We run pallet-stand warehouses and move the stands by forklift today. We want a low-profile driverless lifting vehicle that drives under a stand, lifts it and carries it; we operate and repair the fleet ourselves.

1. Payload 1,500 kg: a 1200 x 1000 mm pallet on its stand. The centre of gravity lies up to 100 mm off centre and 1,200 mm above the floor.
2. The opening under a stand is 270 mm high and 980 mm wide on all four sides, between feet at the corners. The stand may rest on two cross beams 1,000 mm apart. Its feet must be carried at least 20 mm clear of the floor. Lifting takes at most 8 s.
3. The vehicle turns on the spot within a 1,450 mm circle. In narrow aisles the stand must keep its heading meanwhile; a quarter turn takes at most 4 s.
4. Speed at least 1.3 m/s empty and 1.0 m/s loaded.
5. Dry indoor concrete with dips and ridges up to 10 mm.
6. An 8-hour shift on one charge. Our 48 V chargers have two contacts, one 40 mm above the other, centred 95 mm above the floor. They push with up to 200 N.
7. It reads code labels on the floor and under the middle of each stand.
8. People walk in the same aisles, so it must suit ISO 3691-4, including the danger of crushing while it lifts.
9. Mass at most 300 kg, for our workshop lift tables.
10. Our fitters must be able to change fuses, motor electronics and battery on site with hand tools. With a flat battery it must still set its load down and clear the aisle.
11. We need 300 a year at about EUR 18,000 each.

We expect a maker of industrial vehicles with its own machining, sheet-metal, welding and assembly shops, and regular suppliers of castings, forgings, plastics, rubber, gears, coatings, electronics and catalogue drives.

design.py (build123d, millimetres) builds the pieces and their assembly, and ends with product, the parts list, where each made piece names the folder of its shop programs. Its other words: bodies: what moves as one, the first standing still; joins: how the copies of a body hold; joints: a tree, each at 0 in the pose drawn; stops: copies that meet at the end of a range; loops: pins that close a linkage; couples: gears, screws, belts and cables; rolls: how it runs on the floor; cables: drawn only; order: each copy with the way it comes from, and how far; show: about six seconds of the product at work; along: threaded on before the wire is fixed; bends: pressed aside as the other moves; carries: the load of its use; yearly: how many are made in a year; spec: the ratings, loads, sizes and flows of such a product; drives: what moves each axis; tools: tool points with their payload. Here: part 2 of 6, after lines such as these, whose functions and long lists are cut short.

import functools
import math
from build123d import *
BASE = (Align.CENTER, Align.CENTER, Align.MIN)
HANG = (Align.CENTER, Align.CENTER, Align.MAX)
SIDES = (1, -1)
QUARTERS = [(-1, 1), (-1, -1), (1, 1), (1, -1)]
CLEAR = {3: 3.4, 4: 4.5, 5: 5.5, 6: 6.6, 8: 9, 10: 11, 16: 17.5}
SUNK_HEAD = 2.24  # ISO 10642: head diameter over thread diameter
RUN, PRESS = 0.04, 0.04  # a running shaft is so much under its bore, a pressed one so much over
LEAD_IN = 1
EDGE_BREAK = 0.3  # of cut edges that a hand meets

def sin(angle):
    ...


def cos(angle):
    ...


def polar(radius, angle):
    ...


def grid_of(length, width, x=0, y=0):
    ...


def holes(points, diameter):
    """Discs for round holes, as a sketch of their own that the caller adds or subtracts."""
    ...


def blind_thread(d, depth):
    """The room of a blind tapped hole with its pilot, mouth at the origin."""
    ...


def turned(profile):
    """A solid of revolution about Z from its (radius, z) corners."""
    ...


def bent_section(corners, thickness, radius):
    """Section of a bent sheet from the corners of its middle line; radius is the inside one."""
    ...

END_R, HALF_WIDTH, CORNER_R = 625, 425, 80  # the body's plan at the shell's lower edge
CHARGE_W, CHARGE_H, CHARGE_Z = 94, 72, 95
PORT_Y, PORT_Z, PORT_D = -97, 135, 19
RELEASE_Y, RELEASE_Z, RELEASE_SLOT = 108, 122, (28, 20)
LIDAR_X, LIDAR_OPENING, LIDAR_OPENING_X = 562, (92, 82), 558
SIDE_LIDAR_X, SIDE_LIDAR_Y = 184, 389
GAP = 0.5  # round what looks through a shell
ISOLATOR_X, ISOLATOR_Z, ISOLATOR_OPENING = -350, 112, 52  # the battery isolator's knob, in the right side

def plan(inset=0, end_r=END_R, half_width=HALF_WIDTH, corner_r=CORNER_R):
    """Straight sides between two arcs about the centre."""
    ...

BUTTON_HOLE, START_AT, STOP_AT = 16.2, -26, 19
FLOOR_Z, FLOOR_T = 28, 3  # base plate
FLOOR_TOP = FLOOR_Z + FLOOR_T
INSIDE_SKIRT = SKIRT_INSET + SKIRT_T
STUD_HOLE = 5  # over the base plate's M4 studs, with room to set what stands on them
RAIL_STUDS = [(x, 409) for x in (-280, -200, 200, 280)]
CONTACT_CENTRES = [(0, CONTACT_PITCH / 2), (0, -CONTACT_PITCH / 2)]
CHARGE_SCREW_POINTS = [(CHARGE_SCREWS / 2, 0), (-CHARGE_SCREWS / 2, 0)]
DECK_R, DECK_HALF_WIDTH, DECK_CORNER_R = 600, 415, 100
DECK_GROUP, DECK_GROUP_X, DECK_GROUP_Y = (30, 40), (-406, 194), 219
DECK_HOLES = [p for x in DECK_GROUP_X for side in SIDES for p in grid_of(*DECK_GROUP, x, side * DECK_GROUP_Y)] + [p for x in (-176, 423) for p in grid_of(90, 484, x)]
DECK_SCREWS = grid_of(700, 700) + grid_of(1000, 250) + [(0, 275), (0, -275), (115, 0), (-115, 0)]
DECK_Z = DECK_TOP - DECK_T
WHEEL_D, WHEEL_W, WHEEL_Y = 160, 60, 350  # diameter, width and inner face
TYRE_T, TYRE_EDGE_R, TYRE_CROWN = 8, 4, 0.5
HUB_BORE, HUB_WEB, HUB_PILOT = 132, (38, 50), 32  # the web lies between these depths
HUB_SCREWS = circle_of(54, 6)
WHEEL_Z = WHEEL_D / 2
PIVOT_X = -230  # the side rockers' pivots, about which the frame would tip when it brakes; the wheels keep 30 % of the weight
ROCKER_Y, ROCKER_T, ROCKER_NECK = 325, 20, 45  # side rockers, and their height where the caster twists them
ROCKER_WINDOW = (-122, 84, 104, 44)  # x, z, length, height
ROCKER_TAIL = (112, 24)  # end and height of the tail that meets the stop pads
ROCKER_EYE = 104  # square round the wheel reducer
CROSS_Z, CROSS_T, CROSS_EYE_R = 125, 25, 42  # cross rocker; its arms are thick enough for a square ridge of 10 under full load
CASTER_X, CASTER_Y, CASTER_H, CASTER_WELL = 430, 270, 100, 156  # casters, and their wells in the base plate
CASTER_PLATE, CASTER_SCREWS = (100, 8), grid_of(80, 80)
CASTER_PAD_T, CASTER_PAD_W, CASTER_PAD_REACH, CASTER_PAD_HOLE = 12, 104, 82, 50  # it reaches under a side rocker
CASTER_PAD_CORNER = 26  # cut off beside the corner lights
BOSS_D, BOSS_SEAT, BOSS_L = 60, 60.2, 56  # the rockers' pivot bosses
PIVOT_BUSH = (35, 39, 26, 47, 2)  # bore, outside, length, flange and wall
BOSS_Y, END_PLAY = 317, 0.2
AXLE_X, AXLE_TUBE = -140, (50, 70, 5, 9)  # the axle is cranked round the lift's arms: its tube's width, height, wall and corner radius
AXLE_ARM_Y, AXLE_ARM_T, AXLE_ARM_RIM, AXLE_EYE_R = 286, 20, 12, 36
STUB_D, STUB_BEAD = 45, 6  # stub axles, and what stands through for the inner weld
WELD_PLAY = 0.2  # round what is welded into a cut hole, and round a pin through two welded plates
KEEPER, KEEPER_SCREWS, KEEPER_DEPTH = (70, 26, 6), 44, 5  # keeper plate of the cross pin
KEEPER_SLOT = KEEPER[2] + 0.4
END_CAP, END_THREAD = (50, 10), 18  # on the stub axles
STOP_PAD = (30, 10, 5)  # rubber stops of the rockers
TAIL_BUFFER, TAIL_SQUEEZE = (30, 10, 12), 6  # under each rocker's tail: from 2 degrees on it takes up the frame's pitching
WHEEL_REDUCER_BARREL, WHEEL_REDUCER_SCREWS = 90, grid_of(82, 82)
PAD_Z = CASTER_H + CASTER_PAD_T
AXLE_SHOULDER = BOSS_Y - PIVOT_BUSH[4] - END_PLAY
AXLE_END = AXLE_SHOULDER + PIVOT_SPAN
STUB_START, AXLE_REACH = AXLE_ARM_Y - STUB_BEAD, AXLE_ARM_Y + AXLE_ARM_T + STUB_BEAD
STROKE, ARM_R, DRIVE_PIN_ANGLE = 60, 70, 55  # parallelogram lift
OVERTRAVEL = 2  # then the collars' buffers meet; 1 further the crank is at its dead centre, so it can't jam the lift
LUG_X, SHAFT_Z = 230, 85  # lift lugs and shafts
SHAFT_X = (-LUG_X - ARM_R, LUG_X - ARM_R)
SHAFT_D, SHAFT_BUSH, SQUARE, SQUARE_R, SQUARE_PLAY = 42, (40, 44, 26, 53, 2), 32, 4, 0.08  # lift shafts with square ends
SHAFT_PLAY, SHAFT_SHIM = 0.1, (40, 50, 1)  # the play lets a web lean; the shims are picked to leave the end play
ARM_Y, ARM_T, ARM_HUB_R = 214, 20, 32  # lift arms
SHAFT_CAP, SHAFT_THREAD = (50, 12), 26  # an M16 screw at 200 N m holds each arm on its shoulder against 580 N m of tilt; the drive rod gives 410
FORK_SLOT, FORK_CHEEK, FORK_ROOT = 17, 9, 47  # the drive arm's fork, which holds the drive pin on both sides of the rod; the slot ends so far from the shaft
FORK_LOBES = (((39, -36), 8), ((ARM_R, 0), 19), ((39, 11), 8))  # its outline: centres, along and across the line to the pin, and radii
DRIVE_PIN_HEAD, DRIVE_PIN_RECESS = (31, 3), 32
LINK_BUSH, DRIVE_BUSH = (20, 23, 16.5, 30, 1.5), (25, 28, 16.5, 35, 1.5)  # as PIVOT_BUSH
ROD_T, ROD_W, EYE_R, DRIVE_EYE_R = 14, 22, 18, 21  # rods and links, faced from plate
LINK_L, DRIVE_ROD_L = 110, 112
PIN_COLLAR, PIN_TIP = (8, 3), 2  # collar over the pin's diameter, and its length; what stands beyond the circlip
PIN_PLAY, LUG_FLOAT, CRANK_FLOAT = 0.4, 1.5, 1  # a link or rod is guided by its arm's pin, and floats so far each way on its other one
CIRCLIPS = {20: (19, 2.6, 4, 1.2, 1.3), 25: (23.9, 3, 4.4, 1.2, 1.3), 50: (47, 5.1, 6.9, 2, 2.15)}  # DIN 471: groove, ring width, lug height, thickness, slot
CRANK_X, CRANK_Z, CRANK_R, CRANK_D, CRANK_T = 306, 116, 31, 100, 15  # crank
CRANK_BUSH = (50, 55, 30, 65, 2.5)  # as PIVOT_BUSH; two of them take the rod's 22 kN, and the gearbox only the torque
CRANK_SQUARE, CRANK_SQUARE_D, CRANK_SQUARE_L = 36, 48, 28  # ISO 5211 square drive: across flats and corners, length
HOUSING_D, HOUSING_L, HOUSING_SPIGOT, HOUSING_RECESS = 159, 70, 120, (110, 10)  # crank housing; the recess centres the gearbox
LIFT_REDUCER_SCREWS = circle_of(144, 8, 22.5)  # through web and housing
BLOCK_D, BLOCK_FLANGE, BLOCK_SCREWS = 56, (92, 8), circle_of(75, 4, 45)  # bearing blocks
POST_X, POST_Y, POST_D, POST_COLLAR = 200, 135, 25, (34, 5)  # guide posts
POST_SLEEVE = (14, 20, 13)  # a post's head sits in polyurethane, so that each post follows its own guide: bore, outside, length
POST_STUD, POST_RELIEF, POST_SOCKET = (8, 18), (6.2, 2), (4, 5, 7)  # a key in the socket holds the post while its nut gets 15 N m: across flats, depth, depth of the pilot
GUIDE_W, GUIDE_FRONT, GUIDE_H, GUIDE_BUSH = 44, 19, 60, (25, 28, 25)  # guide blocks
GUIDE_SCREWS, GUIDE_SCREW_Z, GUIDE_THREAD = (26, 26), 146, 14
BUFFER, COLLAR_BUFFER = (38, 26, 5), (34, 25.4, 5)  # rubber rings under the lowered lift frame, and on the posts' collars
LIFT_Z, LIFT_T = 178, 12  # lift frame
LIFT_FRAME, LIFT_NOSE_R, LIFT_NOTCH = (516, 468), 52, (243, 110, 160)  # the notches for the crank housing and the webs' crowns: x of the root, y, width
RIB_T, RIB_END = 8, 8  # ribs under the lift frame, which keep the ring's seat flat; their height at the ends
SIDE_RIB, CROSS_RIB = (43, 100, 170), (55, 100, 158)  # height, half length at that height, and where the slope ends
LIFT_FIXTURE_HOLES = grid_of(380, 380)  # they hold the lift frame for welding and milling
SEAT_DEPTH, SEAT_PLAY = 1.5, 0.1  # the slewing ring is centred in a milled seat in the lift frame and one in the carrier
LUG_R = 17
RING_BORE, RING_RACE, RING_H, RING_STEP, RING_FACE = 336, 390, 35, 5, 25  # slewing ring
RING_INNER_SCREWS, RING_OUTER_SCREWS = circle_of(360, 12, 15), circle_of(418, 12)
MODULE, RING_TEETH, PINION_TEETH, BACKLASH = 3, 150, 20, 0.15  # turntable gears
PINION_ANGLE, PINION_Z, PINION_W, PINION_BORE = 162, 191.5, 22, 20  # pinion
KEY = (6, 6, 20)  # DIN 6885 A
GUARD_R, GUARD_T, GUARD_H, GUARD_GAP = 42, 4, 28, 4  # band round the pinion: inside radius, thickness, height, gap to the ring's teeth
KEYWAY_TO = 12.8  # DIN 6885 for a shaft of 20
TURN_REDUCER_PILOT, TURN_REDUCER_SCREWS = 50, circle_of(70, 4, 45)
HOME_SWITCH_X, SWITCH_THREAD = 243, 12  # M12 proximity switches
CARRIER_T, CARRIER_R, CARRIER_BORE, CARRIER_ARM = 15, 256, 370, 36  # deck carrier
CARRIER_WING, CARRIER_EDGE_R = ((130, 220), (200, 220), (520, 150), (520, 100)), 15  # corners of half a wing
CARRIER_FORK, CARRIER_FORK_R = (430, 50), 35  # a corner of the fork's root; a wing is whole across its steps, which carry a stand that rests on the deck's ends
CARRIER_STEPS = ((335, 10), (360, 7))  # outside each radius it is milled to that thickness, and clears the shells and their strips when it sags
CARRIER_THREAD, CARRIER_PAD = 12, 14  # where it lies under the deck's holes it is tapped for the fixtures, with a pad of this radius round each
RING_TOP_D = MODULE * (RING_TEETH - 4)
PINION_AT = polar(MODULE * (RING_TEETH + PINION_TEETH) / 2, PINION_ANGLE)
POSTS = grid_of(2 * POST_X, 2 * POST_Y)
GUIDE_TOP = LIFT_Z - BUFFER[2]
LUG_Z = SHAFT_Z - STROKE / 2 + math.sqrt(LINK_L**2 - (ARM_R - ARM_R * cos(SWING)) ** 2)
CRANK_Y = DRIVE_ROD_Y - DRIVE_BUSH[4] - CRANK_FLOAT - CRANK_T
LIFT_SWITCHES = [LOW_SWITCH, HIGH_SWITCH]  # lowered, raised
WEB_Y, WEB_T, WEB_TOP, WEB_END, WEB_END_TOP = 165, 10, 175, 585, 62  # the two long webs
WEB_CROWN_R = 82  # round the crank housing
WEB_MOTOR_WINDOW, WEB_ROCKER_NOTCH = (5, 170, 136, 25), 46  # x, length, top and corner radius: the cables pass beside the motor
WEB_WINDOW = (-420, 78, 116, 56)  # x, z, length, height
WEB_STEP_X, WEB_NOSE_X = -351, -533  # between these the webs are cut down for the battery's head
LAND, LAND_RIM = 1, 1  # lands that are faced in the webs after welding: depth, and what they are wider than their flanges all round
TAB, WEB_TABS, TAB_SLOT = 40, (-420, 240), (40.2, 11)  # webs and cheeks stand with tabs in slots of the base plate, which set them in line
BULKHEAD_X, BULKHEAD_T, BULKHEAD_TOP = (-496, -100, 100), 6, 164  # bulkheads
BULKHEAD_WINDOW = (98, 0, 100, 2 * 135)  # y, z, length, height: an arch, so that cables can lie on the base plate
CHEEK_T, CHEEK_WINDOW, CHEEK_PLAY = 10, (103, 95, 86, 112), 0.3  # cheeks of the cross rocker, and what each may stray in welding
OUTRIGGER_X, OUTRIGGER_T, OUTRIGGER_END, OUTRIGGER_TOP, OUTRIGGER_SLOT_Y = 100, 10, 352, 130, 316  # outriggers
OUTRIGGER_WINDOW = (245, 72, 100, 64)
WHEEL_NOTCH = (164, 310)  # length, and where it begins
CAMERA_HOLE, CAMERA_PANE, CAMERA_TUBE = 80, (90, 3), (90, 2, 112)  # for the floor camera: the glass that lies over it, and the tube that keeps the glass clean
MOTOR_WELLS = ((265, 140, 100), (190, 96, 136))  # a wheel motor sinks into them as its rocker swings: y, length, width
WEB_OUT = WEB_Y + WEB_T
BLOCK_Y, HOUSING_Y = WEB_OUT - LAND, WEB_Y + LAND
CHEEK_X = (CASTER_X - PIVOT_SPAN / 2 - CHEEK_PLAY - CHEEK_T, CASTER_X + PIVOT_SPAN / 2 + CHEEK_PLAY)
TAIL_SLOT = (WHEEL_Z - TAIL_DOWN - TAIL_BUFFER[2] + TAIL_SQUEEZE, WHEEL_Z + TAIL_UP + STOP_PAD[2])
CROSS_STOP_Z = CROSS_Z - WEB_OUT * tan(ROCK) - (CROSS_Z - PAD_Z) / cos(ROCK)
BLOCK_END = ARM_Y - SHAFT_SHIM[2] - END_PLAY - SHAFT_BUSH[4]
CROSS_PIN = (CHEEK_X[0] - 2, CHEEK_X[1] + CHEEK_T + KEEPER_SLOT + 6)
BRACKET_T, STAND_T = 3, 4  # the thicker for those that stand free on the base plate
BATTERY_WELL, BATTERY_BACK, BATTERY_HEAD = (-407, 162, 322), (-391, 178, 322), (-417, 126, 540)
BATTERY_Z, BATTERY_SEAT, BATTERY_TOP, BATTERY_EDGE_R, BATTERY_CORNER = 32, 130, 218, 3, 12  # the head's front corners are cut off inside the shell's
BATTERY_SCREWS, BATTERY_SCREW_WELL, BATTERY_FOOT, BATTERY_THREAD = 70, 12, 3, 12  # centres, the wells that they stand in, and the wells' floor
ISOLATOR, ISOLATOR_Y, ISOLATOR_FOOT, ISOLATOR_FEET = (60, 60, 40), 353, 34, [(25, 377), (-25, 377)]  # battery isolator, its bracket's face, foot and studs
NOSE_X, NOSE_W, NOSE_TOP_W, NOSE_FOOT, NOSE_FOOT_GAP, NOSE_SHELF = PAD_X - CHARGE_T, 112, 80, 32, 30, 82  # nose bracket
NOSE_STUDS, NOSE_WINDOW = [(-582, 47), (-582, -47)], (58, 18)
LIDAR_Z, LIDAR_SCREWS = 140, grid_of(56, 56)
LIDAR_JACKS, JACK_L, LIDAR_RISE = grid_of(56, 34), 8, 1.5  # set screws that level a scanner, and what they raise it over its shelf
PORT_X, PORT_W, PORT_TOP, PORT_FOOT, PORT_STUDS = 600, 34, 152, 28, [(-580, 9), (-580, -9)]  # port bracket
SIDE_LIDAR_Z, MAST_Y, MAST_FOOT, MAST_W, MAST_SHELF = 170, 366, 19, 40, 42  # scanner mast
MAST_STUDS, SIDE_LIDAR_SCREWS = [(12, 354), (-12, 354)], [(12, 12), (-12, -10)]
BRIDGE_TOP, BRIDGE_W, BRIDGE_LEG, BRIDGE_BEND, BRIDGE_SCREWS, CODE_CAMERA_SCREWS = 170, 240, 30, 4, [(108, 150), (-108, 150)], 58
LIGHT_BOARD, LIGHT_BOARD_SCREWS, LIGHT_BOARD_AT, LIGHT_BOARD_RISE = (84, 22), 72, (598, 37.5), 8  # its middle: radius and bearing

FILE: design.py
DRIVER_TRAY_T, DRIVER_TRAY, DRIVER_TRAY_AT = 6, (220, 82), (230, 304)  # driver tray
DRIVER_TRAY_STUDS, DRIVER_PITCH = grid_of(200, 60), 41
TRAY_T, TOP_TRAY, TOP_TRAY_X, TOP_TRAY_THREAD = 5, (96, 490), CASTER_X, 10  # top tray
TOP_TRAY_SCREWS = [(x + CHEEK_T / 2 - TOP_TRAY_X, y) for x in CHEEK_X for y in (80, -80)]
EAR, EAR_T = 13, 3  # fixing ears of the bought electric units
STRAP_AT, STRAP = (330, -60), (20, 3, 45)  # antistatic strap: width, thickness, length
DRIVER, FUSE = (140, 36, 100), (56, 30, 20)  # servo driver and fuse holder
# Bought units on the base plate and on the top tray: x, y, bearing, (length, width, height)
FLOOR_UNITS = {
    "Precharge module": (-56, 54, 0, (46, 34, 24)),
    "Main contactor": (56, 54, 0, (46, 44, 44)),
    "Distribution block": (0, -66, 0, (124, 36, 20)),
    "Charge contactor": (-540, -115, 90, (46, 44, 44)),
    "Front hub": (-537, 108, 90, (70, 50, 26)),
    "Rear hub": (535, 0, 90, (70, 50, 26)),
    "Converter": (-535, -14, 90, (74, 64, 32)),
    "Router": (522, 105, 90, (74, 60, 26)),
    "Sounder": (-535, -220, 90, (50, 44, 30)),
    "Main fuse": (-312, 305, 0, FUSE),
    "Charge fuse": (-297, 271, 0, FUSE),
}
SHELL_PLUG, SHELL_PLUG_AT = (50, 50, 18), (-318, -298)  # under each shell's roof, at the edge of its opening
TRIM_WALL, TRIM_LIP = 2, 3  # rubber edging of the windows that cables pass
WHEEL_CLIPS, LIFT_CLIPS = [(68, 120), (68, -120)], [(-242, 40), (252, -110)]  # standoffs that hold the fixed ends of the leads that flex
TRAY_UNITS = {"Computer": (0, 167, 90, (124, 90, 38)), "Safety controller": (0, -167, 90, (120, 84, 34))}


def ear_points(x, y, bearing, size):
    reach = size[0] / 2 + EAR / 2
    return [(x + way * reach * cos(bearing), y + way * reach * sin(bearing)) for way in SIDES]


def light_board_plane(end, side, z):
    radius, bearing = LIGHT_BOARD_AT
    out = (end * cos(bearing), side * sin(bearing), 0)
    return Plane((radius * out[0], radius * out[1], z), (out[1], -out[0], 0), (0, 0, 1))


def light_board_posts(end, side):
    return [tuple(light_board_plane(end, side, 0).from_local_coords((way * LIGHT_BOARD_SCREWS / 2, 0, 0)))[:2] for way in SIDES]


RAIL_FEET = [(side * x, side * y) for side in SIDES for x, y in RAIL_STUDS]
DRIVER_TRAY_FEET = [(DRIVER_TRAY_AT[0] + x, side * DRIVER_TRAY_AT[1] + y) for side in SIDES for x, y in DRIVER_TRAY_STUDS]
NOSE_FEET = [(way * x, way * y) for way in SIDES for x, y in NOSE_STUDS]
MAST_FEET = [(SIDE_LIDAR_X + x, side * y) for side in SIDES for x, y in MAST_STUDS]
PORT_FEET = [(x, middle + y) for middle in (PORT_Y, RELEASE_Y) for x, y in PORT_STUDS]
CORNER_FEET = [p for end, side in QUARTERS for p in light_board_posts(end, side)]
UNIT_FEET = [p for unit in FLOOR_UNITS.values() for p in ear_points(*unit)]
FLOOR_STUDS = UNIT_FEET + DRIVER_TRAY_FEET + RAIL_FEET + NOSE_FEET + PORT_FEET + MAST_FEET + [(ISOLATOR_X + x, y) for x, y in ISOLATOR_FEET]
STANDOFF_STUDS = CORNER_FEET + WHEEL_CLIPS + LIFT_CLIPS
DRIVER_EARS = [p for way in SIDES for p in ear_points(0, way * DRIVER_PITCH / 2, 0, DRIVER)]
TRAY_EARS = [p for unit in TRAY_UNITS.values() for p in ear_points(*unit)]


def window(x, y, length, width, radius=12):
    with BuildSketch(mode=Mode.PRIVATE) as outline:
        with Locations((x, y)):
            RectangleRounded(length, width, radius)
    return outline.sketch


def keeper_points(x, z, diameter):
    """A keeper plate's screws over an axle at x, z."""
    return [(x + way * KEEPER_SCREWS / 2, z + diameter / 2 - KEEPER_DEPTH + KEEPER[1] / 2 + 2) for way in SIDES]


def shifted(points, x, y):
    return [(x + u, y + v) for u, v in points]


# ---------------------------------------------------------------- pieces of the frame


def make_base_plate():
    with BuildPart() as part:
        with BuildSketch():
            add(plan(INSIDE_SKIRT))
            add(holes(grid_of(2 * CASTER_X, 2 * CASTER_Y), CASTER_WELL), mode=Mode.SUBTRACT)
            Circle(CAMERA_HOLE / 2, mode=Mode.SUBTRACT)
            for side in SIDES:
                add(window(0, side * (WHEEL_NOTCH[1] + 100), WHEEL_NOTCH[0], 200, 6), mode=Mode.SUBTRACT)
                for y, length, width in MOTOR_WELLS:
                    add(window(0, side * y, length, width), mode=Mode.SUBTRACT)
                with Locations(*[(x, side * (WEB_Y + WEB_T / 2)) for x in WEB_TABS]):
                    Rectangle(*TAB_SLOT, mode=Mode.SUBTRACT)
            with Locations(*[(x + CHEEK_T / 2, 0) for x in CHEEK_X]):
                Rectangle(*TAB_SLOT, rotation=90, mode=Mode.SUBTRACT)
            add(holes(FLOOR_STUDS + STANDOFF_STUDS, 4), mode=Mode.SUBTRACT)
            add(holes([STRAP_AT], CLEAR[4]), mode=Mode.SUBTRACT)
        extrude(amount=FLOOR_T)
        chamfer([edge for face in part.faces().filter_by(Plane.XY) for edge in face.outer_wire().edges()], EDGE_BREAK)
    return part.part


BATTERY_SCREW_X = [BATTERY_HEAD[0] + way * BATTERY_SCREWS / 2 for way in SIDES]


def motor_arch():
    x, length, top, radius = WEB_MOTOR_WINDOW
    return window(x, 0, length, 2 * top, radius)


def tabs(places):
    with BuildSketch(mode=Mode.PRIVATE) as outline:
        with Locations(*[(x, FLOOR_TOP) for x in places]):
            Rectangle(TAB, FLOOR_T - GAP, align=(Align.CENTER, Align.MAX))
    return outline.sketch


def axle_section(grow=0):
    width, height, _, radius = AXLE_TUBE
    return window(AXLE_X, WHEEL_Z, width + 2 * grow, height + 2 * grow, radius + grow)


def web_lands(side):
    """The faced lands of a web: centre, diameter, and whether it lies in the face at z = 0."""
    return [((x, SHAFT_Z), BLOCK_FLANGE[0] + 2 * LAND_RIM, side > 0) for x in SHAFT_X] + [((CRANK_X, CRANK_Z), HOUSING_D + 2 * LAND_RIM, False)] * (side > 0)


def web(side):
    """Drawn in x and z of the robot, like all plates that stand lengthwise. The right one carries the crank, the left one the lift's switches."""
    shoulder = CHEEK_X[1] + CHEEK_T + 6
    with BuildPart() as part:
        with BuildSketch() as outline:
            Polygon((-WEB_END, FLOOR_TOP), (WEB_END, FLOOR_TOP), (WEB_END, WEB_END_TOP), (shoulder + 20, 110), (shoulder, WEB_TOP), (WEB_STEP_X, WEB_TOP),
                    (WEB_STEP_X, BATTERY_SEAT), (WEB_NOSE_X, BATTERY_SEAT), (-WEB_END, WEB_END_TOP), align=None)
            fillet(outline.vertices().filter_by(lambda v: math.dist((v.X, v.Y), (WEB_STEP_X, BATTERY_SEAT)) < 0.01), 2)
            with BuildSketch(mode=Mode.ADD):
                with Locations((CRANK_X, CRANK_Z)):
                    Circle(WEB_CROWN_R)
                    Rectangle(2 * WEB_CROWN_R, WEB_CROWN_R, align=(Align.CENTER, Align.MAX), mode=Mode.SUBTRACT)
            add(tabs(WEB_TABS))
            add(motor_arch(), mode=Mode.SUBTRACT)
            add(window(CASTER_X, CROSS_STOP_Z - STOP_PAD[2] + 100, WEB_ROCKER_NOTCH, 200, 6), mode=Mode.SUBTRACT)
            add(window(*WEB_WINDOW), mode=Mode.SUBTRACT)
            add(axle_section(WELD_PLAY), mode=Mode.SUBTRACT)
            for x in SHAFT_X:
                add(holes([(x, SHAFT_Z)], BLOCK_D), mode=Mode.SUBTRACT)
                add(holes(shifted(BLOCK_SCREWS, x, SHAFT_Z), 8), mode=Mode.SUBTRACT)
            for way in SIDES:
                add(holes(grid_of(*GUIDE_SCREWS, way * POST_X, GUIDE_SCREW_Z), CLEAR[8]), mode=Mode.SUBTRACT)
            add(holes([(CRANK_X, CRANK_Z)], HOUSING_SPIGOT), mode=Mode.SUBTRACT)
            if side > 0:
                add(holes(shifted(LIFT_REDUCER_SCREWS, CRANK_X, CRANK_Z), CLEAR[8]), mode=Mode.SUBTRACT)
            else:
                add(holes(LIFT_SWITCHES, SWITCH_THREAD + 0.5), mode=Mode.SUBTRACT)
        extrude(amount=WEB_T)
        for centre, diameter, low in web_lands(side):
            with Locations((*centre, 0 if low else WEB_T)):
                Cylinder(diameter / 2, 2 * LAND, mode=Mode.SUBTRACT)
        with Locations(*[Location((x, BATTERY_SEAT, WEB_T / 2), (-90, 0, 0)) for x in BATTERY_SCREW_X]):
            add(blind_thread(5, BATTERY_THREAD), mode=Mode.SUBTRACT)
    return part.part


def make_right_web():
    return web(1)


def make_left_web():
    return web(-1)


def cross_plate(top, opening):
    """A plate between the webs, drawn in y and z, with its lower corners cut for the weld."""
    with BuildSketch(mode=Mode.PRIVATE) as outline:
        with Locations((0, FLOOR_TOP)):
            Rectangle(2 * WEB_Y, top - FLOOR_TOP, align=(Align.CENTER, Align.MIN))
        chamfer(outline.vertices().group_by(Axis.Y)[0], 8)
        for side in SIDES:
            add(window(side * opening[0], *opening[1:]), mode=Mode.SUBTRACT)
    return outline.sketch


def make_bulkhead():
    with BuildPart() as part:
        with BuildSketch():
            add(cross_plate(BULKHEAD_TOP, BULKHEAD_WINDOW))
            add(holes(BRIDGE_SCREWS, STUD_HOLE), mode=Mode.SUBTRACT)
            add(holes(shifted(CHARGE_SCREW_POINTS, 0, CHARGE_Z), CLEAR[6]), mode=Mode.SUBTRACT)
        extrude(amount=BULKHEAD_T)
    return part.part


def make_cheek():
    with BuildPart() as part:
        with BuildSketch():
            add(cross_plate(WEB_TOP, CHEEK_WINDOW))
            add(tabs([0]))
            add(holes([(0, CROSS_Z)], PIVOT_BUSH[0] + WELD_PLAY), mode=Mode.SUBTRACT)
            add(holes(keeper_points(0, CROSS_Z, PIVOT_BUSH[0]), 8), mode=Mode.SUBTRACT)
        extrude(amount=CHEEK_T)
        with Locations(*[Location((y, WEB_TOP, CHEEK_T / 2), (-90, 0, 0)) for _, y in TOP_TRAY_SCREWS[:2]]):
            add(blind_thread(5, TOP_TRAY_THREAD), mode=Mode.SUBTRACT)
    return part.part


def make_outrigger():
    with BuildPart() as part:
        with BuildSketch() as outline:
            with Locations((WEB_OUT, FLOOR_TOP)):
                Rectangle(OUTRIGGER_END - WEB_OUT, OUTRIGGER_TOP - FLOOR_TOP, align=(Align.MIN, Align.MIN))
            chamfer(outline.vertices().group_by(Axis.Y)[0].sort_by(Axis.X)[0], 8)
            add(window(OUTRIGGER_SLOT_Y + 50, sum(TAIL_SLOT) / 2, 100, TAIL_SLOT[1] - TAIL_SLOT[0], 4), mode=Mode.SUBTRACT)
            add(window(*OUTRIGGER_WINDOW), mode=Mode.SUBTRACT)
        extrude(amount=OUTRIGGER_T)
    return part.part


def rubber_block(length, width, thickness):
    with BuildPart() as part:
        with BuildSketch():
            Rectangle(length, width)
        extrude(amount=thickness)
    return part.part


def make_stop_pad():
    return rubber_block(*STOP_PAD)


def make_tail_buffer():
    return rubber_block(*TAIL_BUFFER)


# ---------------------------------------------------------------- pieces of the running gear


def make_side_rocker():
    low, high, eye, (tail, tail_h) = WHEEL_Z - ROCKER_EYE / 2, WHEEL_Z + ROCKER_EYE / 2, ROCKER_EYE / 2 + 4, ROCKER_TAIL
    nose, heel, belly = -CASTER_X - CASTER_PAD_W / 2 + CASTER_PAD_CORNER, -CASTER_X + CASTER_PAD_W / 2 + 6, WHEEL_Z - CROSS_EYE_R
    with BuildPart() as part:
        with BuildSketch() as outline:
            Polygon((nose, PAD_Z), (heel, PAD_Z), (PIVOT_X - 24, belly), (PIVOT_X + 30, belly), (-eye - 22, belly + 4), (-eye, low), (eye, low),
                    (eye + 6, WHEEL_Z - tail_h / 2), (tail, WHEEL_Z - tail_h / 2), (tail, WHEEL_Z + tail_h / 2), (eye + 6, WHEEL_Z + tail_h / 2), (eye, high), (-eye, high),
                    (PIVOT_X, WHEEL_Z + CROSS_EYE_R + 2), (heel, PAD_Z + ROCKER_NECK), (heel - 20, PAD_Z + ROCKER_NECK), (nose, PAD_Z + 20), align=None)
            fillet(outline.vertices().filter_by(lambda v: v.X > nose + 1), 6)
            add(window(*ROCKER_WINDOW, 20), mode=Mode.SUBTRACT)
            add(holes([(PIVOT_X, WHEEL_Z)], BOSS_SEAT), mode=Mode.SUBTRACT)
            add(holes([(0, WHEEL_Z)], WHEEL_REDUCER_BARREL), mode=Mode.SUBTRACT)
            add(holes(shifted(WHEEL_REDUCER_SCREWS, 0, WHEEL_Z), 8), mode=Mode.SUBTRACT)
        extrude(amount=ROCKER_T)
    return part.part


def make_cross_rocker():
    end = CASTER_Y + CASTER_PAD_W / 2
    with BuildPart() as part:
        with BuildSketch() as outline:
            half = [(30, CROSS_Z - CROSS_EYE_R), (90, PAD_Z), (end, PAD_Z), (end, PAD_Z + 20), (30, CROSS_Z + CROSS_EYE_R + 2)]
            Polygon(*half, *[(-y, z) for y, z in reversed(half)], align=None)
            fillet(outline.vertices().filter_by(lambda v: abs(v.X) < end - 1), 30)
            add(holes([(0, CROSS_Z)], BOSS_SEAT), mode=Mode.SUBTRACT)
        extrude(amount=CROSS_T)
    return part.part


def make_caster_pad():
    with BuildPart() as part:
        with BuildSketch() as outline:
            with Locations((0, CASTER_PAD_REACH)):
                Rectangle(CASTER_PAD_W, CASTER_PAD_REACH + CASTER_PAD_W / 2, align=(Align.CENTER, Align.MAX))
            chamfer(outline.vertices().group_by(Axis.Y)[-1], CASTER_PAD_CORNER)
            fillet(outline.vertices(), 6)
            Circle(CASTER_PAD_HOLE / 2, mode=Mode.SUBTRACT)
            add(holes(CASTER_SCREWS, 8), mode=Mode.SUBTRACT)
        extrude(amount=CASTER_PAD_T)
    return part.part


def make_pivot_boss():
    with BuildPart() as part:
        Cylinder(BOSS_D / 2, BOSS_L, align=BASE)
        Hole(PIVOT_BUSH[1] / 2)
        chamfer(part.edges().filter_by(GeomType.CIRCLE), LEAD_IN)
    return part.part


def make_rocker_axle():
    """The tube through both webs, drawn like them."""
    with BuildPart() as part:
        with BuildSketch():
            add(axle_section())
            add(axle_section(-AXLE_TUBE[2]), mode=Mode.SUBTRACT)
        extrude(amount=AXLE_REACH, both=True)
    return part.part


def make_axle_arm():
    width, height, _, radius = AXLE_TUBE
    top, bottom = shifted([(0, height / 2 - radius), (0, radius - height / 2)], 0, WHEEL_Z)
    corners = [(AXLE_X + i * (width / 2 - radius), z) for i, (_, z) in ((-1, bottom), (1, bottom), (1, top), (-1, top))]
    with BuildPart() as part:
        with BuildSketch():
            add(hull_of([((PIVOT_X, WHEEL_Z), AXLE_EYE_R), *[(corner, radius + AXLE_ARM_RIM) for corner in corners]]))
            add(axle_section(WELD_PLAY), mode=Mode.SUBTRACT)
            add(holes([(PIVOT_X, WHEEL_Z)], STUB_D + WELD_PLAY), mode=Mode.SUBTRACT)
        extrude(amount=AXLE_ARM_T)
    return part.part


def stub_profile():
    """Outside of a stub axle, from its free end inward: (radius, distance from the robot's middle)."""
    journal = (PIVOT_BUSH[0] - RUN) / 2
    return [(journal - LEAD_IN, AXLE_END), (journal, AXLE_END - LEAD_IN), (journal, AXLE_SHOULDER), (STUB_D / 2, AXLE_SHOULDER), (STUB_D / 2, STUB_START)]


def make_stub_axle():
    with BuildPart() as part:
        add(turned([(0, AXLE_END), *stub_profile(), (0, STUB_START)]))
        with Locations((0, 0, AXLE_END)):
            add(blind_thread(10, END_THREAD), mode=Mode.SUBTRACT)
    return part.part


def both_ends(end):
    return [(0, end[0][1]), *end, *[(r, -z) for r, z in reversed(end)], (0, -end[0][1])]


CROSS_PIN_SLOT = CHEEK_X[1] + CHEEK_T + KEEPER[2] / 2 - CROSS_PIN[0]


def make_cross_pin():
    with BuildPart() as part:
        Cylinder((PIVOT_BUSH[0] - RUN) / 2, CROSS_PIN[1] - CROSS_PIN[0], align=BASE)
        chamfer(part.edges().filter_by(GeomType.CIRCLE), LEAD_IN)
        with Locations((0, PIVOT_BUSH[0] / 2, CROSS_PIN_SLOT)):
            Box(PIVOT_BUSH[0], 2 * KEEPER_DEPTH, KEEPER_SLOT, mode=Mode.SUBTRACT)
    return part.part


def make_keeper_plate():
    """Its lower edge, which lies in the pin's slot, is at y = 0."""
    with BuildPart() as part:
        with BuildSketch():
            RectangleRounded(*KEEPER[:2], 3, align=(Align.CENTER, Align.MIN))
            add(holes(keeper_points(0, KEEPER_DEPTH - 0.2, 0), CLEAR[8]), mode=Mode.SUBTRACT)
        extrude(amount=KEEPER[2])
    return part.part


def make_end_cap():
    return make_washer(CLEAR[10], *END_CAP)


HUB_D = WHEEL_D - 2 * TYRE_T


def make_wheel_hub():
    with BuildPart() as part:
        Cylinder(HUB_D / 2, WHEEL_W, align=BASE)
        Cylinder(HUB_BORE / 2, HUB_WEB[0], align=BASE, mode=Mode.SUBTRACT)
        with Locations((0, 0, HUB_WEB[1])):
            Cylinder(HUB_BORE / 2, WHEEL_W, align=BASE, mode=Mode.SUBTRACT)
        Hole(HUB_PILOT / 2)
        chamfer(part.edges().filter_by(GeomType.CIRCLE).filter_by(lambda e: abs(e.radius - HUB_BORE / 2) < 0.01 and e.center().Z % WHEEL_W < 0.01), LEAD_IN)
        with Locations(*HUB_SCREWS):
            Hole(CLEAR[8] / 2)
    return part.part


def make_tyre():
    edge = WHEEL_D / 2 - TYRE_CROWN
    with BuildPart() as part:
        with BuildSketch(Plane.XZ) as section:
            with BuildLine():
                Polyline((edge, 0), (HUB_D / 2, 0), (HUB_D / 2, WHEEL_W), (edge, WHEEL_W))
                ThreePointArc((edge, WHEEL_W), (WHEEL_D / 2, WHEEL_W / 2), (edge, 0))
            make_face()
            fillet(section.vertices().group_by(Axis.X)[-1], TYRE_EDGE_R)
        revolve(axis=Axis.Z)
    return part.part


# ---------------------------------------------------------------- pieces of the lift

SHAFT_END = ARM_Y + ARM_T - GAP
SHAFT_SHOULDER = BLOCK_END - SHAFT_BUSH[2]


def lift_shaft_end():
    journal = (SHAFT_BUSH[0] - SHAFT_PLAY) / 2
    return [(journal - LEAD_IN, SHAFT_END), (journal, SHAFT_END - LEAD_IN), (journal, SHAFT_SHOULDER), (SHAFT_D / 2, SHAFT_SHOULDER - 2)]


def make_lift_shaft():
    with BuildPart() as part:
        add(turned(both_ends(lift_shaft_end())))
        for end in (Plane.XY.offset(ARM_Y), Plane.YX.offset(ARM_Y)):
            with BuildSketch(end):
                Circle(SHAFT_D / 2)
                Rectangle(SQUARE - SQUARE_PLAY, SQUARE - SQUARE_PLAY, mode=Mode.SUBTRACT)
            extrude(amount=ARM_T, mode=Mode.SUBTRACT)
        with Locations(Pos(0, 0, SHAFT_END), Location((0, 0, -SHAFT_END), (180, 0, 0))):
            add(blind_thread(16, SHAFT_THREAD), mode=Mode.SUBTRACT)
    return part.part


def make_shaft_end_cap():
    return make_washer(CLEAR[16], *SHAFT_CAP)


BLOCK_L = BLOCK_END - BLOCK_Y
BLOCK_SPIGOT = WEB_T - LAND - GAP


def make_bearing_block():
    """The flange's seat is at z = 0."""
    with BuildPart() as part:
        Cylinder((BLOCK_D - RUN) / 2, BLOCK_SPIGOT, align=HANG)
        Cylinder(BLOCK_FLANGE[0] / 2, BLOCK_FLANGE[1], align=BASE)
        Cylinder(BLOCK_D / 2, BLOCK_L, align=BASE)
        Hole(SHAFT_BUSH[1] / 2)
        ends = part.edges().filter_by(GeomType.CIRCLE).group_by(Axis.Z)
        chamfer(ends[0] + ends[-1], LEAD_IN)
        with Locations(*BLOCK_SCREWS):
            Hole(CLEAR[8] / 2)
    return part.part


def hull_of(lobes):
    """The outline round circles (centre, radius) that follow each other counter-clockwise."""
    corners = []
    for (a, ra), (b, rb) in zip(lobes, lobes[1:] + lobes[:1]):
        out = math.degrees(math.atan2(b[1] - a[1], b[0] - a[0]) - math.acos((ra - rb) / math.dist(a, b)))
        corners += [shifted([polar(ra, out)], *a)[0], shifted([polar(rb, out)], *b)[0]]
    with BuildSketch(mode=Mode.PRIVATE) as outline:
        Polygon(*corners, align=None)
        for centre, radius in lobes:
            with Locations(centre):
                Circle(radius)
    return outline.sketch


LINK_EYE, DRIVE_EYE, COUPLING_EYE = (polar(ARM_R, angle) for angle in (0, DRIVE_PIN_ANGLE, 90))
FORK_TOP = ARM_T + FORK_SLOT + FORK_CHEEK


def arm_plate(drive):
    """The plate of an arm, with its square and the seats of the link's and the coupling rod's pins."""
    with BuildSketch(mode=Mode.PRIVATE) as outline:
        add(hull_of([((0, 0), ARM_HUB_R), (LINK_EYE, EYE_R), *[(DRIVE_EYE, DRIVE_EYE_R)] * drive, (COUPLING_EYE, EYE_R)]))
        RectangleRounded(SQUARE, SQUARE, SQUARE_R, mode=Mode.SUBTRACT)
        add(holes([LINK_EYE, COUPLING_EYE], LINK_BUSH[0]), mode=Mode.SUBTRACT)
    return outline.sketch


def fork_outline():
    return hull_of(list(FORK_LOBES)).rotate(Axis.Z, DRIVE_PIN_ANGLE)


def make_lift_arm():
    with BuildPart() as part:
        extrude(arm_plate(False), ARM_T)
    return part.part


def make_drive_arm():
    """The arm that the drive rod pushes; its fork stands on the inner face."""
    with BuildPart() as part:
        extrude(arm_plate(True), ARM_T)
        extrude(fork_outline(), FORK_TOP)
        with Locations(Location((*polar(FORK_ROOT, DRIVE_PIN_ANGLE), ARM_T), DRIVE_PIN_ANGLE)):
            Box(ARM_R, 2 * ARM_R, FORK_SLOT, align=(Align.MIN, Align.CENTER, Align.MIN), mode=Mode.SUBTRACT)
        with Locations(Location((*DRIVE_EYE, 0), (180, 0, 0))):
            CounterBoreHole(DRIVE_BUSH[0] / 2, DRIVE_PIN_RECESS / 2, DRIVE_PIN_HEAD[1])
    return part.part


def rod(length, width, eye_r, bush):
    with BuildPart() as part:
        with BuildSketch() as outline:
            Rectangle(length, width, align=(Align.MIN, Align.CENTER))
            with Locations((0, 0), (length, 0)):
                Circle(eye_r)
            fillet(outline.vertices().filter_by(lambda v: abs(abs(v.Y) - width / 2) < 0.01), eye_r)
            add(holes([(0, 0), (length, 0)], bush[1]), mode=Mode.SUBTRACT)
        extrude(amount=ROD_T)
    return part.part


def make_coupling_rod():
    return rod(SHAFT_X[1] - SHAFT_X[0], ROD_W, EYE_R, LINK_BUSH)


def make_lift_link():
    return rod(LINK_L, ROD_W, EYE_R, LINK_BUSH)


def make_drive_rod():
    return rod(DRIVE_ROD_L, ROD_W + 4, DRIVE_EYE_R, DRIVE_BUSH)


PIN_SEAT = ARM_T - GAP
PIN_GROOVE = PIN_COLLAR[1] + LINK_BUSH[2] + PIN_PLAY
PIN_END = PIN_GROOVE + CIRCLIPS[LINK_BUSH[0]][4] + PIN_TIP


def circlip_groove(d, z):
    """The room of a circlip's groove, from z upward."""
    groove, slot = CIRCLIPS[d][0] / 2, CIRCLIPS[d][4]
    return turned([(groove, z), (d, z), (d, z + slot), (groove, z + slot)])


def stud_pin(d, slack=0):
    """Pressed into an arm or lug up to its collar, at z = 0; a rod's bush runs on the other end."""
    with BuildPart() as part:
        Cylinder((d + PRESS) / 2, PIN_SEAT, align=HANG)
        Cylinder((d + PIN_COLLAR[0]) / 2, PIN_COLLAR[1] - slack, align=BASE)
        Cylinder((d - RUN) / 2, PIN_END + slack, align=BASE)
        ends = part.edges().filter_by(GeomType.CIRCLE).sort_by(Axis.Z)
        chamfer([ends[0], ends[-1]], LEAD_IN / 2)
        add(circlip_groove(d, PIN_GROOVE + slack), mode=Mode.SUBTRACT)
    return part.part


def make_link_pin():
    return stud_pin(LINK_BUSH[0])


def make_lug_pin():
    return stud_pin(LINK_BUSH[0], LUG_FLOAT)


DRIVE_PIN_SEAT = PIN_SEAT - DRIVE_PIN_HEAD[1]
DRIVE_PIN_GROOVE = FORK_TOP - DRIVE_PIN_HEAD[1] + END_PLAY
DRIVE_PIN_END = DRIVE_PIN_GROOVE + CIRCLIPS[DRIVE_BUSH[0]][4] + PIN_TIP


def make_drive_pin():
    """A clevis pin, kept by its head, whose underside is at z = 0, and by a circlip. A pressed seat under the head keeps it from turning."""
    with BuildPart() as part:
        Cylinder(DRIVE_PIN_HEAD[0] / 2, DRIVE_PIN_HEAD[1], align=HANG)
        Cylinder((DRIVE_BUSH[0] + PRESS) / 2, DRIVE_PIN_SEAT, align=BASE)
        Cylinder((DRIVE_BUSH[0] - RUN) / 2, DRIVE_PIN_END, align=BASE)
        chamfer(part.edges().sort_by(Axis.Z)[-1], LEAD_IN / 2)
        add(circlip_groove(DRIVE_BUSH[0], DRIVE_PIN_GROOVE), mode=Mode.SUBTRACT)
    return part.part


HOUSING_NOSE = CRANK_Y - END_PLAY - CRANK_BUSH[4] - HOUSING_Y
HOUSING_FLOOR = HOUSING_RECESS[1] - HOUSING_L
CRANK_GROOVE = HOUSING_FLOOR - HOUSING_NOSE - 2 * (CRANK_BUSH[4] + END_PLAY) - CIRCLIPS[CRANK_BUSH[0]][4]
CRANK_SHOULDER = CRANK_GROOVE - 4
CRANK_PIN_L = DRIVE_BUSH[2] + 2 * CRANK_FLOAT
CRANK_THREAD = 12.5
SPIGOT_PLAY = 0.2  # of the housing in the web


def make_crank_housing():
    """The face that lies on the web is at z = 0."""
    with BuildPart() as part:
        Cylinder(HOUSING_D / 2, HOUSING_L, align=HANG)
        Cylinder((HOUSING_SPIGOT - SPIGOT_PLAY) / 2, HOUSING_NOSE, align=BASE)
        with Locations((0, 0, HOUSING_FLOOR)):
            Cylinder(HOUSING_RECESS[0] / 2, HOUSING_RECESS[1], align=HANG, mode=Mode.SUBTRACT)
        Hole(CRANK_BUSH[1] / 2)
        levels = part.edges().filter_by(GeomType.CIRCLE).group_by(Axis.Z)
        chamfer(levels[0] + levels[1].sort_by(SortBy.RADIUS)[:1] + levels[2].sort_by(SortBy.RADIUS)[-1:] + levels[3], LEAD_IN)
        with Locations(*LIFT_REDUCER_SCREWS):
            Hole(CLEAR[8] / 2)
    return part.part


def crank_profile():
    """Outside of the crank's shaft, from the square's end to the disc: (radius, z)."""
    journal, corners, end = (CRANK_BUSH[0] - RUN) / 2, CRANK_SQUARE_D / 2, CRANK_SHOULDER - CRANK_SQUARE_L
    return [(corners - LEAD_IN, end), (corners, end + LEAD_IN), (corners, CRANK_SHOULDER), (journal, CRANK_SHOULDER + 2), (journal, 0)]


def make_crank():
    """The disc's inner face is at z = 0."""
    end, flats = CRANK_SHOULDER - CRANK_SQUARE_L, CRANK_SQUARE - SQUARE_PLAY
    with BuildPart() as part:
        add(turned([(0, end), *crank_profile(), (CRANK_D / 2, 0), (CRANK_D / 2, CRANK_T), (0, CRANK_T)]))
        add(circlip_groove(CRANK_BUSH[0], CRANK_GROOVE), mode=Mode.SUBTRACT)
        with BuildSketch(Plane.XY.offset(end)):
            Circle(CRANK_D / 2)
            Rectangle(flats, flats, mode=Mode.SUBTRACT)
        extrude(amount=CRANK_SQUARE_L, mode=Mode.SUBTRACT)
        with Locations((CRANK_R, 0, CRANK_T)):
            Cylinder((DRIVE_BUSH[0] - RUN) / 2, CRANK_PIN_L, align=BASE)
        chamfer(part.edges().sort_by(Axis.Z)[-1], LEAD_IN / 2)
        with Locations((CRANK_R, 0, CRANK_T + CRANK_PIN_L)):
            add(blind_thread(8, CRANK_THREAD), mode=Mode.SUBTRACT)
    return part.part


GUIDE_BACK = WEB_Y - POST_Y
GUIDE_SCREW_POINTS = grid_of(*GUIDE_SCREWS, 0, GUIDE_SCREW_Z - GUIDE_TOP)

def make_guide_block():
    """Its top is at z = 0 and its back, which lies on the web, toward +Y."""
    with BuildPart() as part:
        with BuildSketch() as outline:
            with Locations((0, GUIDE_BACK)):
                Rectangle(GUIDE_W, GUIDE_BACK + GUIDE_FRONT, align=(Align.CENTER, Align.MAX))
            Circle(GUIDE_BUSH[1] / 2, mode=Mode.SUBTRACT)
        extrude(amount=-GUIDE_H)
        ends = part.edges().filter_by(GeomType.CIRCLE).sort_by(Axis.Z)
        chamfer([ends[0], ends[-1]], LEAD_IN / 2)
        with Locations(*[Location((x, GUIDE_BACK, z), (-90, 0, 0)) for x, z in GUIDE_SCREW_POINTS]):
            add(blind_thread(8, GUIDE_THREAD), mode=Mode.SUBTRACT)
    return part.part


POST_Z = LIFT_Z - (POST_SLEEVE[2] - LIFT_T) / 2
POST_L = POST_Z - GUIDE_TOP + GUIDE_H + STROKE + OVERTRAVEL + COLLAR_BUFFER[2]
POST_TIP = POST_SLEEVE[2] + POST_STUD[1]


def post_profile():
    """From the stud's tip over the head, whose shoulder is at z = 0, down to the collar."""
    stud, head, shank, collar, edge, top = POST_STUD[0] / 2, POST_SLEEVE[0] / 2, (POST_D - RUN) / 2, POST_COLLAR[0] / 2, LEAD_IN / 2, POST_SLEEVE[2]
    return [(stud - edge, POST_TIP), (stud, POST_TIP - edge), (stud, top), (head - edge, top), (head, top - edge), (head, 0), (shank - edge, 0), (shank, -edge),
            (shank, -POST_L), (collar, -POST_L), (collar, -POST_L - POST_COLLAR[1])]


def make_guide_post():
    (relief, width), (flats, depth, pilot), top = POST_RELIEF, POST_SOCKET, POST_SLEEVE[2]
    with BuildPart() as part:
        add(turned([(0, POST_TIP), *post_profile(), (0, -POST_L - POST_COLLAR[1])]))
        add(turned([(relief / 2, top), (POST_STUD[0], top), (POST_STUD[0], top + width), (relief / 2, top + width)]), mode=Mode.SUBTRACT)
        with Locations((0, 0, POST_TIP)):
            Hole(flats / 2, pilot)
        with BuildSketch(Plane.XY.offset(POST_TIP)):
            RegularPolygon(flats / 2, 6, major_radius=False)
        extrude(amount=-depth, mode=Mode.SUBTRACT)
    return part.part


def rubber_ring(outside, hole, thickness):
    with BuildPart() as part:
        Cylinder(outside / 2, thickness, align=BASE)
        Hole(hole / 2)
    return part.part


def make_buffer_ring():
    return rubber_ring(*BUFFER)


def make_collar_buffer():
    return rubber_ring(*COLLAR_BUFFER)


TURN_SCREW_POINTS = shifted(TURN_REDUCER_SCREWS, *PINION_AT)


def make_lift_frame():
    root, y, width = LIFT_NOTCH
    with BuildPart() as part:
        with BuildSketch():
            RectangleRounded(*LIFT_FRAME, 6)
            add(window(*PINION_AT, 2 * LIFT_NOSE_R, 2 * LIFT_NOSE_R, 20))
            for side in SIDES:
                add(window(root + 50, side * y, 100, width), mode=Mode.SUBTRACT)
            Circle(RING_BORE / 2, mode=Mode.SUBTRACT)
            add(holes(RING_INNER_SCREWS, 8), mode=Mode.SUBTRACT)
            add(holes(POSTS, POST_SLEEVE[1]), mode=Mode.SUBTRACT)
            add(holes(LIFT_FIXTURE_HOLES, CLEAR[8]), mode=Mode.SUBTRACT)
            add(holes([PINION_AT], TURN_REDUCER_PILOT), mode=Mode.SUBTRACT)
            add(holes([(HOME_SWITCH_X, 0)], SWITCH_THREAD + 0.5), mode=Mode.SUBTRACT)
        extrude(amount=LIFT_T)
        with Locations((0, 0, LIFT_T)):
            Cylinder((RING_RACE + SEAT_PLAY) / 2, SEAT_DEPTH, align=HANG, mode=Mode.SUBTRACT)
        with Locations(*[(x, y, LIFT_T) for x, y in TURN_SCREW_POINTS]):
            CounterSinkHole(CLEAR[5] / 2, 5 * SUNK_HEAD / 2, counter_sink_angle=90)
    return part.part


def rib(height, flat, slope, end):
    """A fish-bellied rib; the edge that lies under the lift frame is at y = 0."""
    half = [(flat, -height), (slope, -RIB_END), *[(end, -RIB_END)] * (end > slope), (end, 0)]
    with BuildPart() as part:
        with BuildSketch():
            Polygon(*half, *[(-x, y) for x, y in reversed(half)], align=None)
        extrude(amount=RIB_T)
    return part.part


def make_side_rib():
    return rib(*SIDE_RIB, LUG_X - LUG_R - WELD_PLAY)


def make_cross_rib():
    return rib(*CROSS_RIB, CROSS_RIB[2])


def make_lift_lug():
    with BuildPart() as part:
        with BuildSketch():
            Circle(LUG_R)
            Rectangle(2 * LUG_R, LIFT_Z - LUG_Z, align=(Align.CENTER, Align.MIN))
            with Locations((0, LIFT_Z - LUG_Z)):
                Rectangle(2 * LUG_R, LUG_R, align=(Align.CENTER, Align.MIN), mode=Mode.SUBTRACT)
            Circle(LINK_BUSH[0] / 2, mode=Mode.SUBTRACT)
        extrude(amount=ARM_T)
    return part.part


# ---------------------------------------------------------------- pieces of the turntable


def gear_outline(teeth):
    """Involute teeth of 20 degrees, the first on +X."""
    pitch_r = MODULE * teeth / 2
    base_r, root_r, tip_r = pitch_r * cos(20), pitch_r - 1.25 * MODULE, pitch_r + MODULE
    involute = lambda r: math.degrees(math.sqrt((r / base_r) ** 2 - 1) - math.acos(base_r / r))
    half = lambda r: math.degrees((math.pi * MODULE / 2 - BACKLASH) / 2 / pitch_r) + involute(pitch_r) - involute(r)
    low_r = max(base_r, pitch_r - MODULE)
    foot = half(low_r) + math.degrees(0.38 * MODULE / root_r)
    bend = (root_r + 0.28 * (low_r - root_r), half(low_r) + 0.28 * (foot - half(low_r)))  # middle of the root's fillet
    with BuildLine(mode=Mode.PRIVATE) as tooth:
        for way in SIDES:
            flank = [polar(r, way * half(r)) for r in (low_r, (low_r + tip_r) / 2, tip_r)]
            ThreePointArc(*flank)
            ThreePointArc(flank[0], polar(bend[0], way * bend[1]), polar(root_r, way * foot))
        Line(polar(tip_r, -half(tip_r)), polar(tip_r, half(tip_r)))
        Line(polar(root_r, foot), polar(root_r, 360 / teeth - foot))
    return Face(Wire([edge.rotate(Axis.Z, 360 * k / teeth) for k in range(teeth) for edge in tooth.edges()]))


def make_pinion():
    with BuildPart() as part:
        with BuildSketch():
            add(gear_outline(PINION_TEETH))
            Circle(PINION_BORE / 2, mode=Mode.SUBTRACT)
            Rectangle(KEYWAY_TO, KEY[0], align=(Align.MIN, Align.CENTER), mode=Mode.SUBTRACT)
        extrude(amount=PINION_W)
    return part.part


GUARD_LEG = math.hypot(*PINION_AT) - math.sqrt((MODULE * (RING_TEETH / 2 + 1) + GUARD_GAP) ** 2 - GUARD_R**2)


def make_pinion_guard():
    """A band that closes both nips of the mesh; the ring lies toward +X."""
    with BuildPart() as part:
        with BuildSketch():
            with Locations((GUARD_R, 0)):
                SlotCenterToCenter(2 * GUARD_R, 2 * (GUARD_R + GUARD_T))
                SlotCenterToCenter(2 * GUARD_R, 2 * GUARD_R, mode=Mode.SUBTRACT)
        extrude(amount=GUARD_H)
        split(bisect_by=Plane.YZ.offset(GUARD_LEG), keep=Keep.BOTTOM)
    return part.part


CARRIER_Z = DECK_Z - CARRIER_T
CARRIER_HOLES = [hole for hole in DECK_HOLES if math.hypot(*hole) < CARRIER_STEPS[0][0] and abs(hole[0]) > RING_BORE / 2]


def carrier_outline():
    """A ring with two forked wings, and arms to the deck's other screws."""
    wing = [*CARRIER_WING, CARRIER_FORK]
    wing = [(x, -y) for x, y in wing] + wing[::-1]
    with BuildSketch(mode=Mode.PRIVATE) as outline:
        Circle(CARRIER_R)
        with PolarLocations(0, 2):
            Polygon(*wing, align=None)
        for x, y in DECK_SCREWS:
            if y > CARRIER_R:
                SlotCenterToCenter(2 * math.hypot(x, y), CARRIER_ARM, rotation=math.degrees(math.atan2(y, x)))
        Circle(CARRIER_BORE / 2, mode=Mode.SUBTRACT)
        for x, _ in DECK_SCREWS[-2:]:
            with Locations((math.copysign(CARRIER_BORE / 2, x), 0)):
                SlotCenterToCenter(CARRIER_BORE - 2 * abs(x), CARRIER_ARM)
        fillet(outline.vertices().filter_by(lambda v: abs(v.X) > CARRIER_WING[1][0] + 1 and CARRIER_FORK[1] + 1 < abs(v.Y) < CARRIER_WING[1][1] + 30), CARRIER_EDGE_R)
        fillet(outline.vertices().filter_by(lambda v: math.dist((abs(v.X), abs(v.Y)), CARRIER_FORK) < 0.01), CARRIER_FORK_R)
        add(holes([hole for hole in CARRIER_HOLES if hole[0] < 0], 2 * CARRIER_PAD))
        for side in SIDES:
            add(window(DECK_GROUP_X[1], side * DECK_GROUP_Y, *(pitch + 2 * CARRIER_PAD for pitch in DECK_GROUP), CARRIER_PAD))
    return outline.sketch


def make_deck_carrier():
    with BuildPart() as part:
        with BuildSketch():
            add(carrier_outline())
            add(holes([(HOME_SWITCH_X, 0)], 2 * SWITCH_THREAD), mode=Mode.SUBTRACT)  # the home switch sees this hole
            add(holes(DECK_SCREWS, 6), mode=Mode.SUBTRACT)
            add(holes(CARRIER_HOLES, CARRIER_THREAD), mode=Mode.SUBTRACT)
        extrude(amount=CARRIER_T)
        for radius, thickness in CARRIER_STEPS:
            with BuildSketch():
                Circle(DECK_R)
                Circle(radius, mode=Mode.SUBTRACT)
            extrude(amount=CARRIER_T - thickness, mode=Mode.SUBTRACT)
        Cylinder((RING_TOP_D + SEAT_PLAY) / 2, SEAT_DEPTH, align=BASE, mode=Mode.SUBTRACT)
        with Locations(*[(x, y, CARRIER_T) for x, y in RING_OUTER_SCREWS]):
            CounterSinkHole(CLEAR[8] / 2, 8 * SUNK_HEAD / 2, counter_sink_angle=90)
    return part.part


# ---------------------------------------------------------------- brackets, trays and boards


def nose_line():
    """Middle line (x, z) of the bracket that carries a scanner and the charging block."""
    x, foot, shelf = -NOSE_X + STAND_T / 2, FLOOR_TOP + STAND_T / 2, LIDAR_Z - LIDAR_RISE - STAND_T / 2
    return [(-NOSE_X + NOSE_FOOT, foot), (x, foot), (x, shelf), (-NOSE_X + NOSE_SHELF, shelf)]


def make_nose_bracket():
    with BuildPart() as part:
        with BuildSketch(Plane.XZ):
            add(bent_section(nose_line(), STAND_T, STAND_T))
        extrude(amount=NOSE_W / 2, both=True)
        with BuildSketch(Plane.YZ.offset(-END_R)):
            with Locations((0, FLOOR_TOP)):
                Rectangle(NOSE_FOOT_GAP, 40)
            with Locations(*[(way * NOSE_W / 2, LIDAR_Z) for way in SIDES]):
                Rectangle(NOSE_W - NOSE_TOP_W, 40)
            with Locations(*shifted(CONTACT_CENTRES, 0, CHARGE_Z)):
                RectangleRounded(*NOSE_WINDOW, 4)
            add(holes(shifted(CHARGE_SCREW_POINTS, 0, CHARGE_Z), CLEAR[5]))
        extrude(amount=2 * NOSE_SHELF, mode=Mode.SUBTRACT)
        with Locations(*[(x, y, FLOOR_TOP) for x, y in NOSE_STUDS]):
            Cylinder(STUD_HOLE / 2, 3 * STAND_T, mode=Mode.SUBTRACT)
        with Locations(*[(x - LIDAR_X, y, LIDAR_Z) for x, y in LIDAR_SCREWS]):
            Cylinder(CLEAR[5] / 2, 3 * STAND_T, mode=Mode.SUBTRACT)
        with Locations(*[(x - LIDAR_X, y, LIDAR_Z) for x, y in LIDAR_JACKS]):
            Cylinder(5 / 2, 3 * STAND_T, mode=Mode.SUBTRACT)
    return part.part


def port_line():
    x, foot = -PORT_X + STAND_T / 2, FLOOR_TOP + STAND_T / 2
    return [(-PORT_X + PORT_FOOT, foot), (x, foot), (x, PORT_TOP)]


def make_port_bracket():
    """Holds the forward camera or the brake release switch behind its opening, at either end of the slot."""
    with BuildPart() as part:
        with BuildSketch(Plane.XZ):
            add(bent_section(port_line(), STAND_T, STAND_T))
        extrude(amount=PORT_W / 2, both=True)
        with BuildSketch(Plane.YZ.offset(-PORT_X)):
            with Locations((0, (PORT_Z + RELEASE_Z) / 2)):
                SlotCenterToCenter(PORT_Z - RELEASE_Z, BUTTON_HOLE, rotation=90)
        extrude(amount=STAND_T, mode=Mode.SUBTRACT)
        with Locations(*[(x, y, FLOOR_TOP) for x, y in PORT_STUDS]):
            Cylinder(STUD_HOLE / 2, 3 * STAND_T, mode=Mode.SUBTRACT)
    return part.part


def mast_line():
    foot, shelf = FLOOR_TOP + STAND_T / 2, SIDE_LIDAR_Z - STAND_T / 2
    return [(MAST_Y - MAST_FOOT, foot), (MAST_Y, foot), (MAST_Y, shelf), (MAST_Y + MAST_SHELF, shelf)]


def make_scanner_mast():
    with BuildPart() as part:
        with BuildSketch(Plane.YZ):
            add(bent_section(mast_line(), STAND_T, STAND_T))
        extrude(amount=MAST_W / 2, both=True)
        with Locations(*[(x, y, FLOOR_TOP) for x, y in MAST_STUDS]):
            Cylinder(STUD_HOLE / 2, 3 * STAND_T, mode=Mode.SUBTRACT)
        with Locations(*[(x, SIDE_LIDAR_Y + y, SIDE_LIDAR_Z) for x, y in SIDE_LIDAR_SCREWS]):
            Cylinder(CLEAR[3] / 2, 3 * STAND_T, mode=Mode.SUBTRACT)
    return part.part


def isolator_line():
    y, foot = ISOLATOR_Y - STAND_T / 2, FLOOR_TOP + STAND_T / 2
    return [(ISOLATOR_Y + ISOLATOR_FOOT, foot), (y, foot), (y, ISOLATOR_Z + ISOLATOR[1] / 2)]
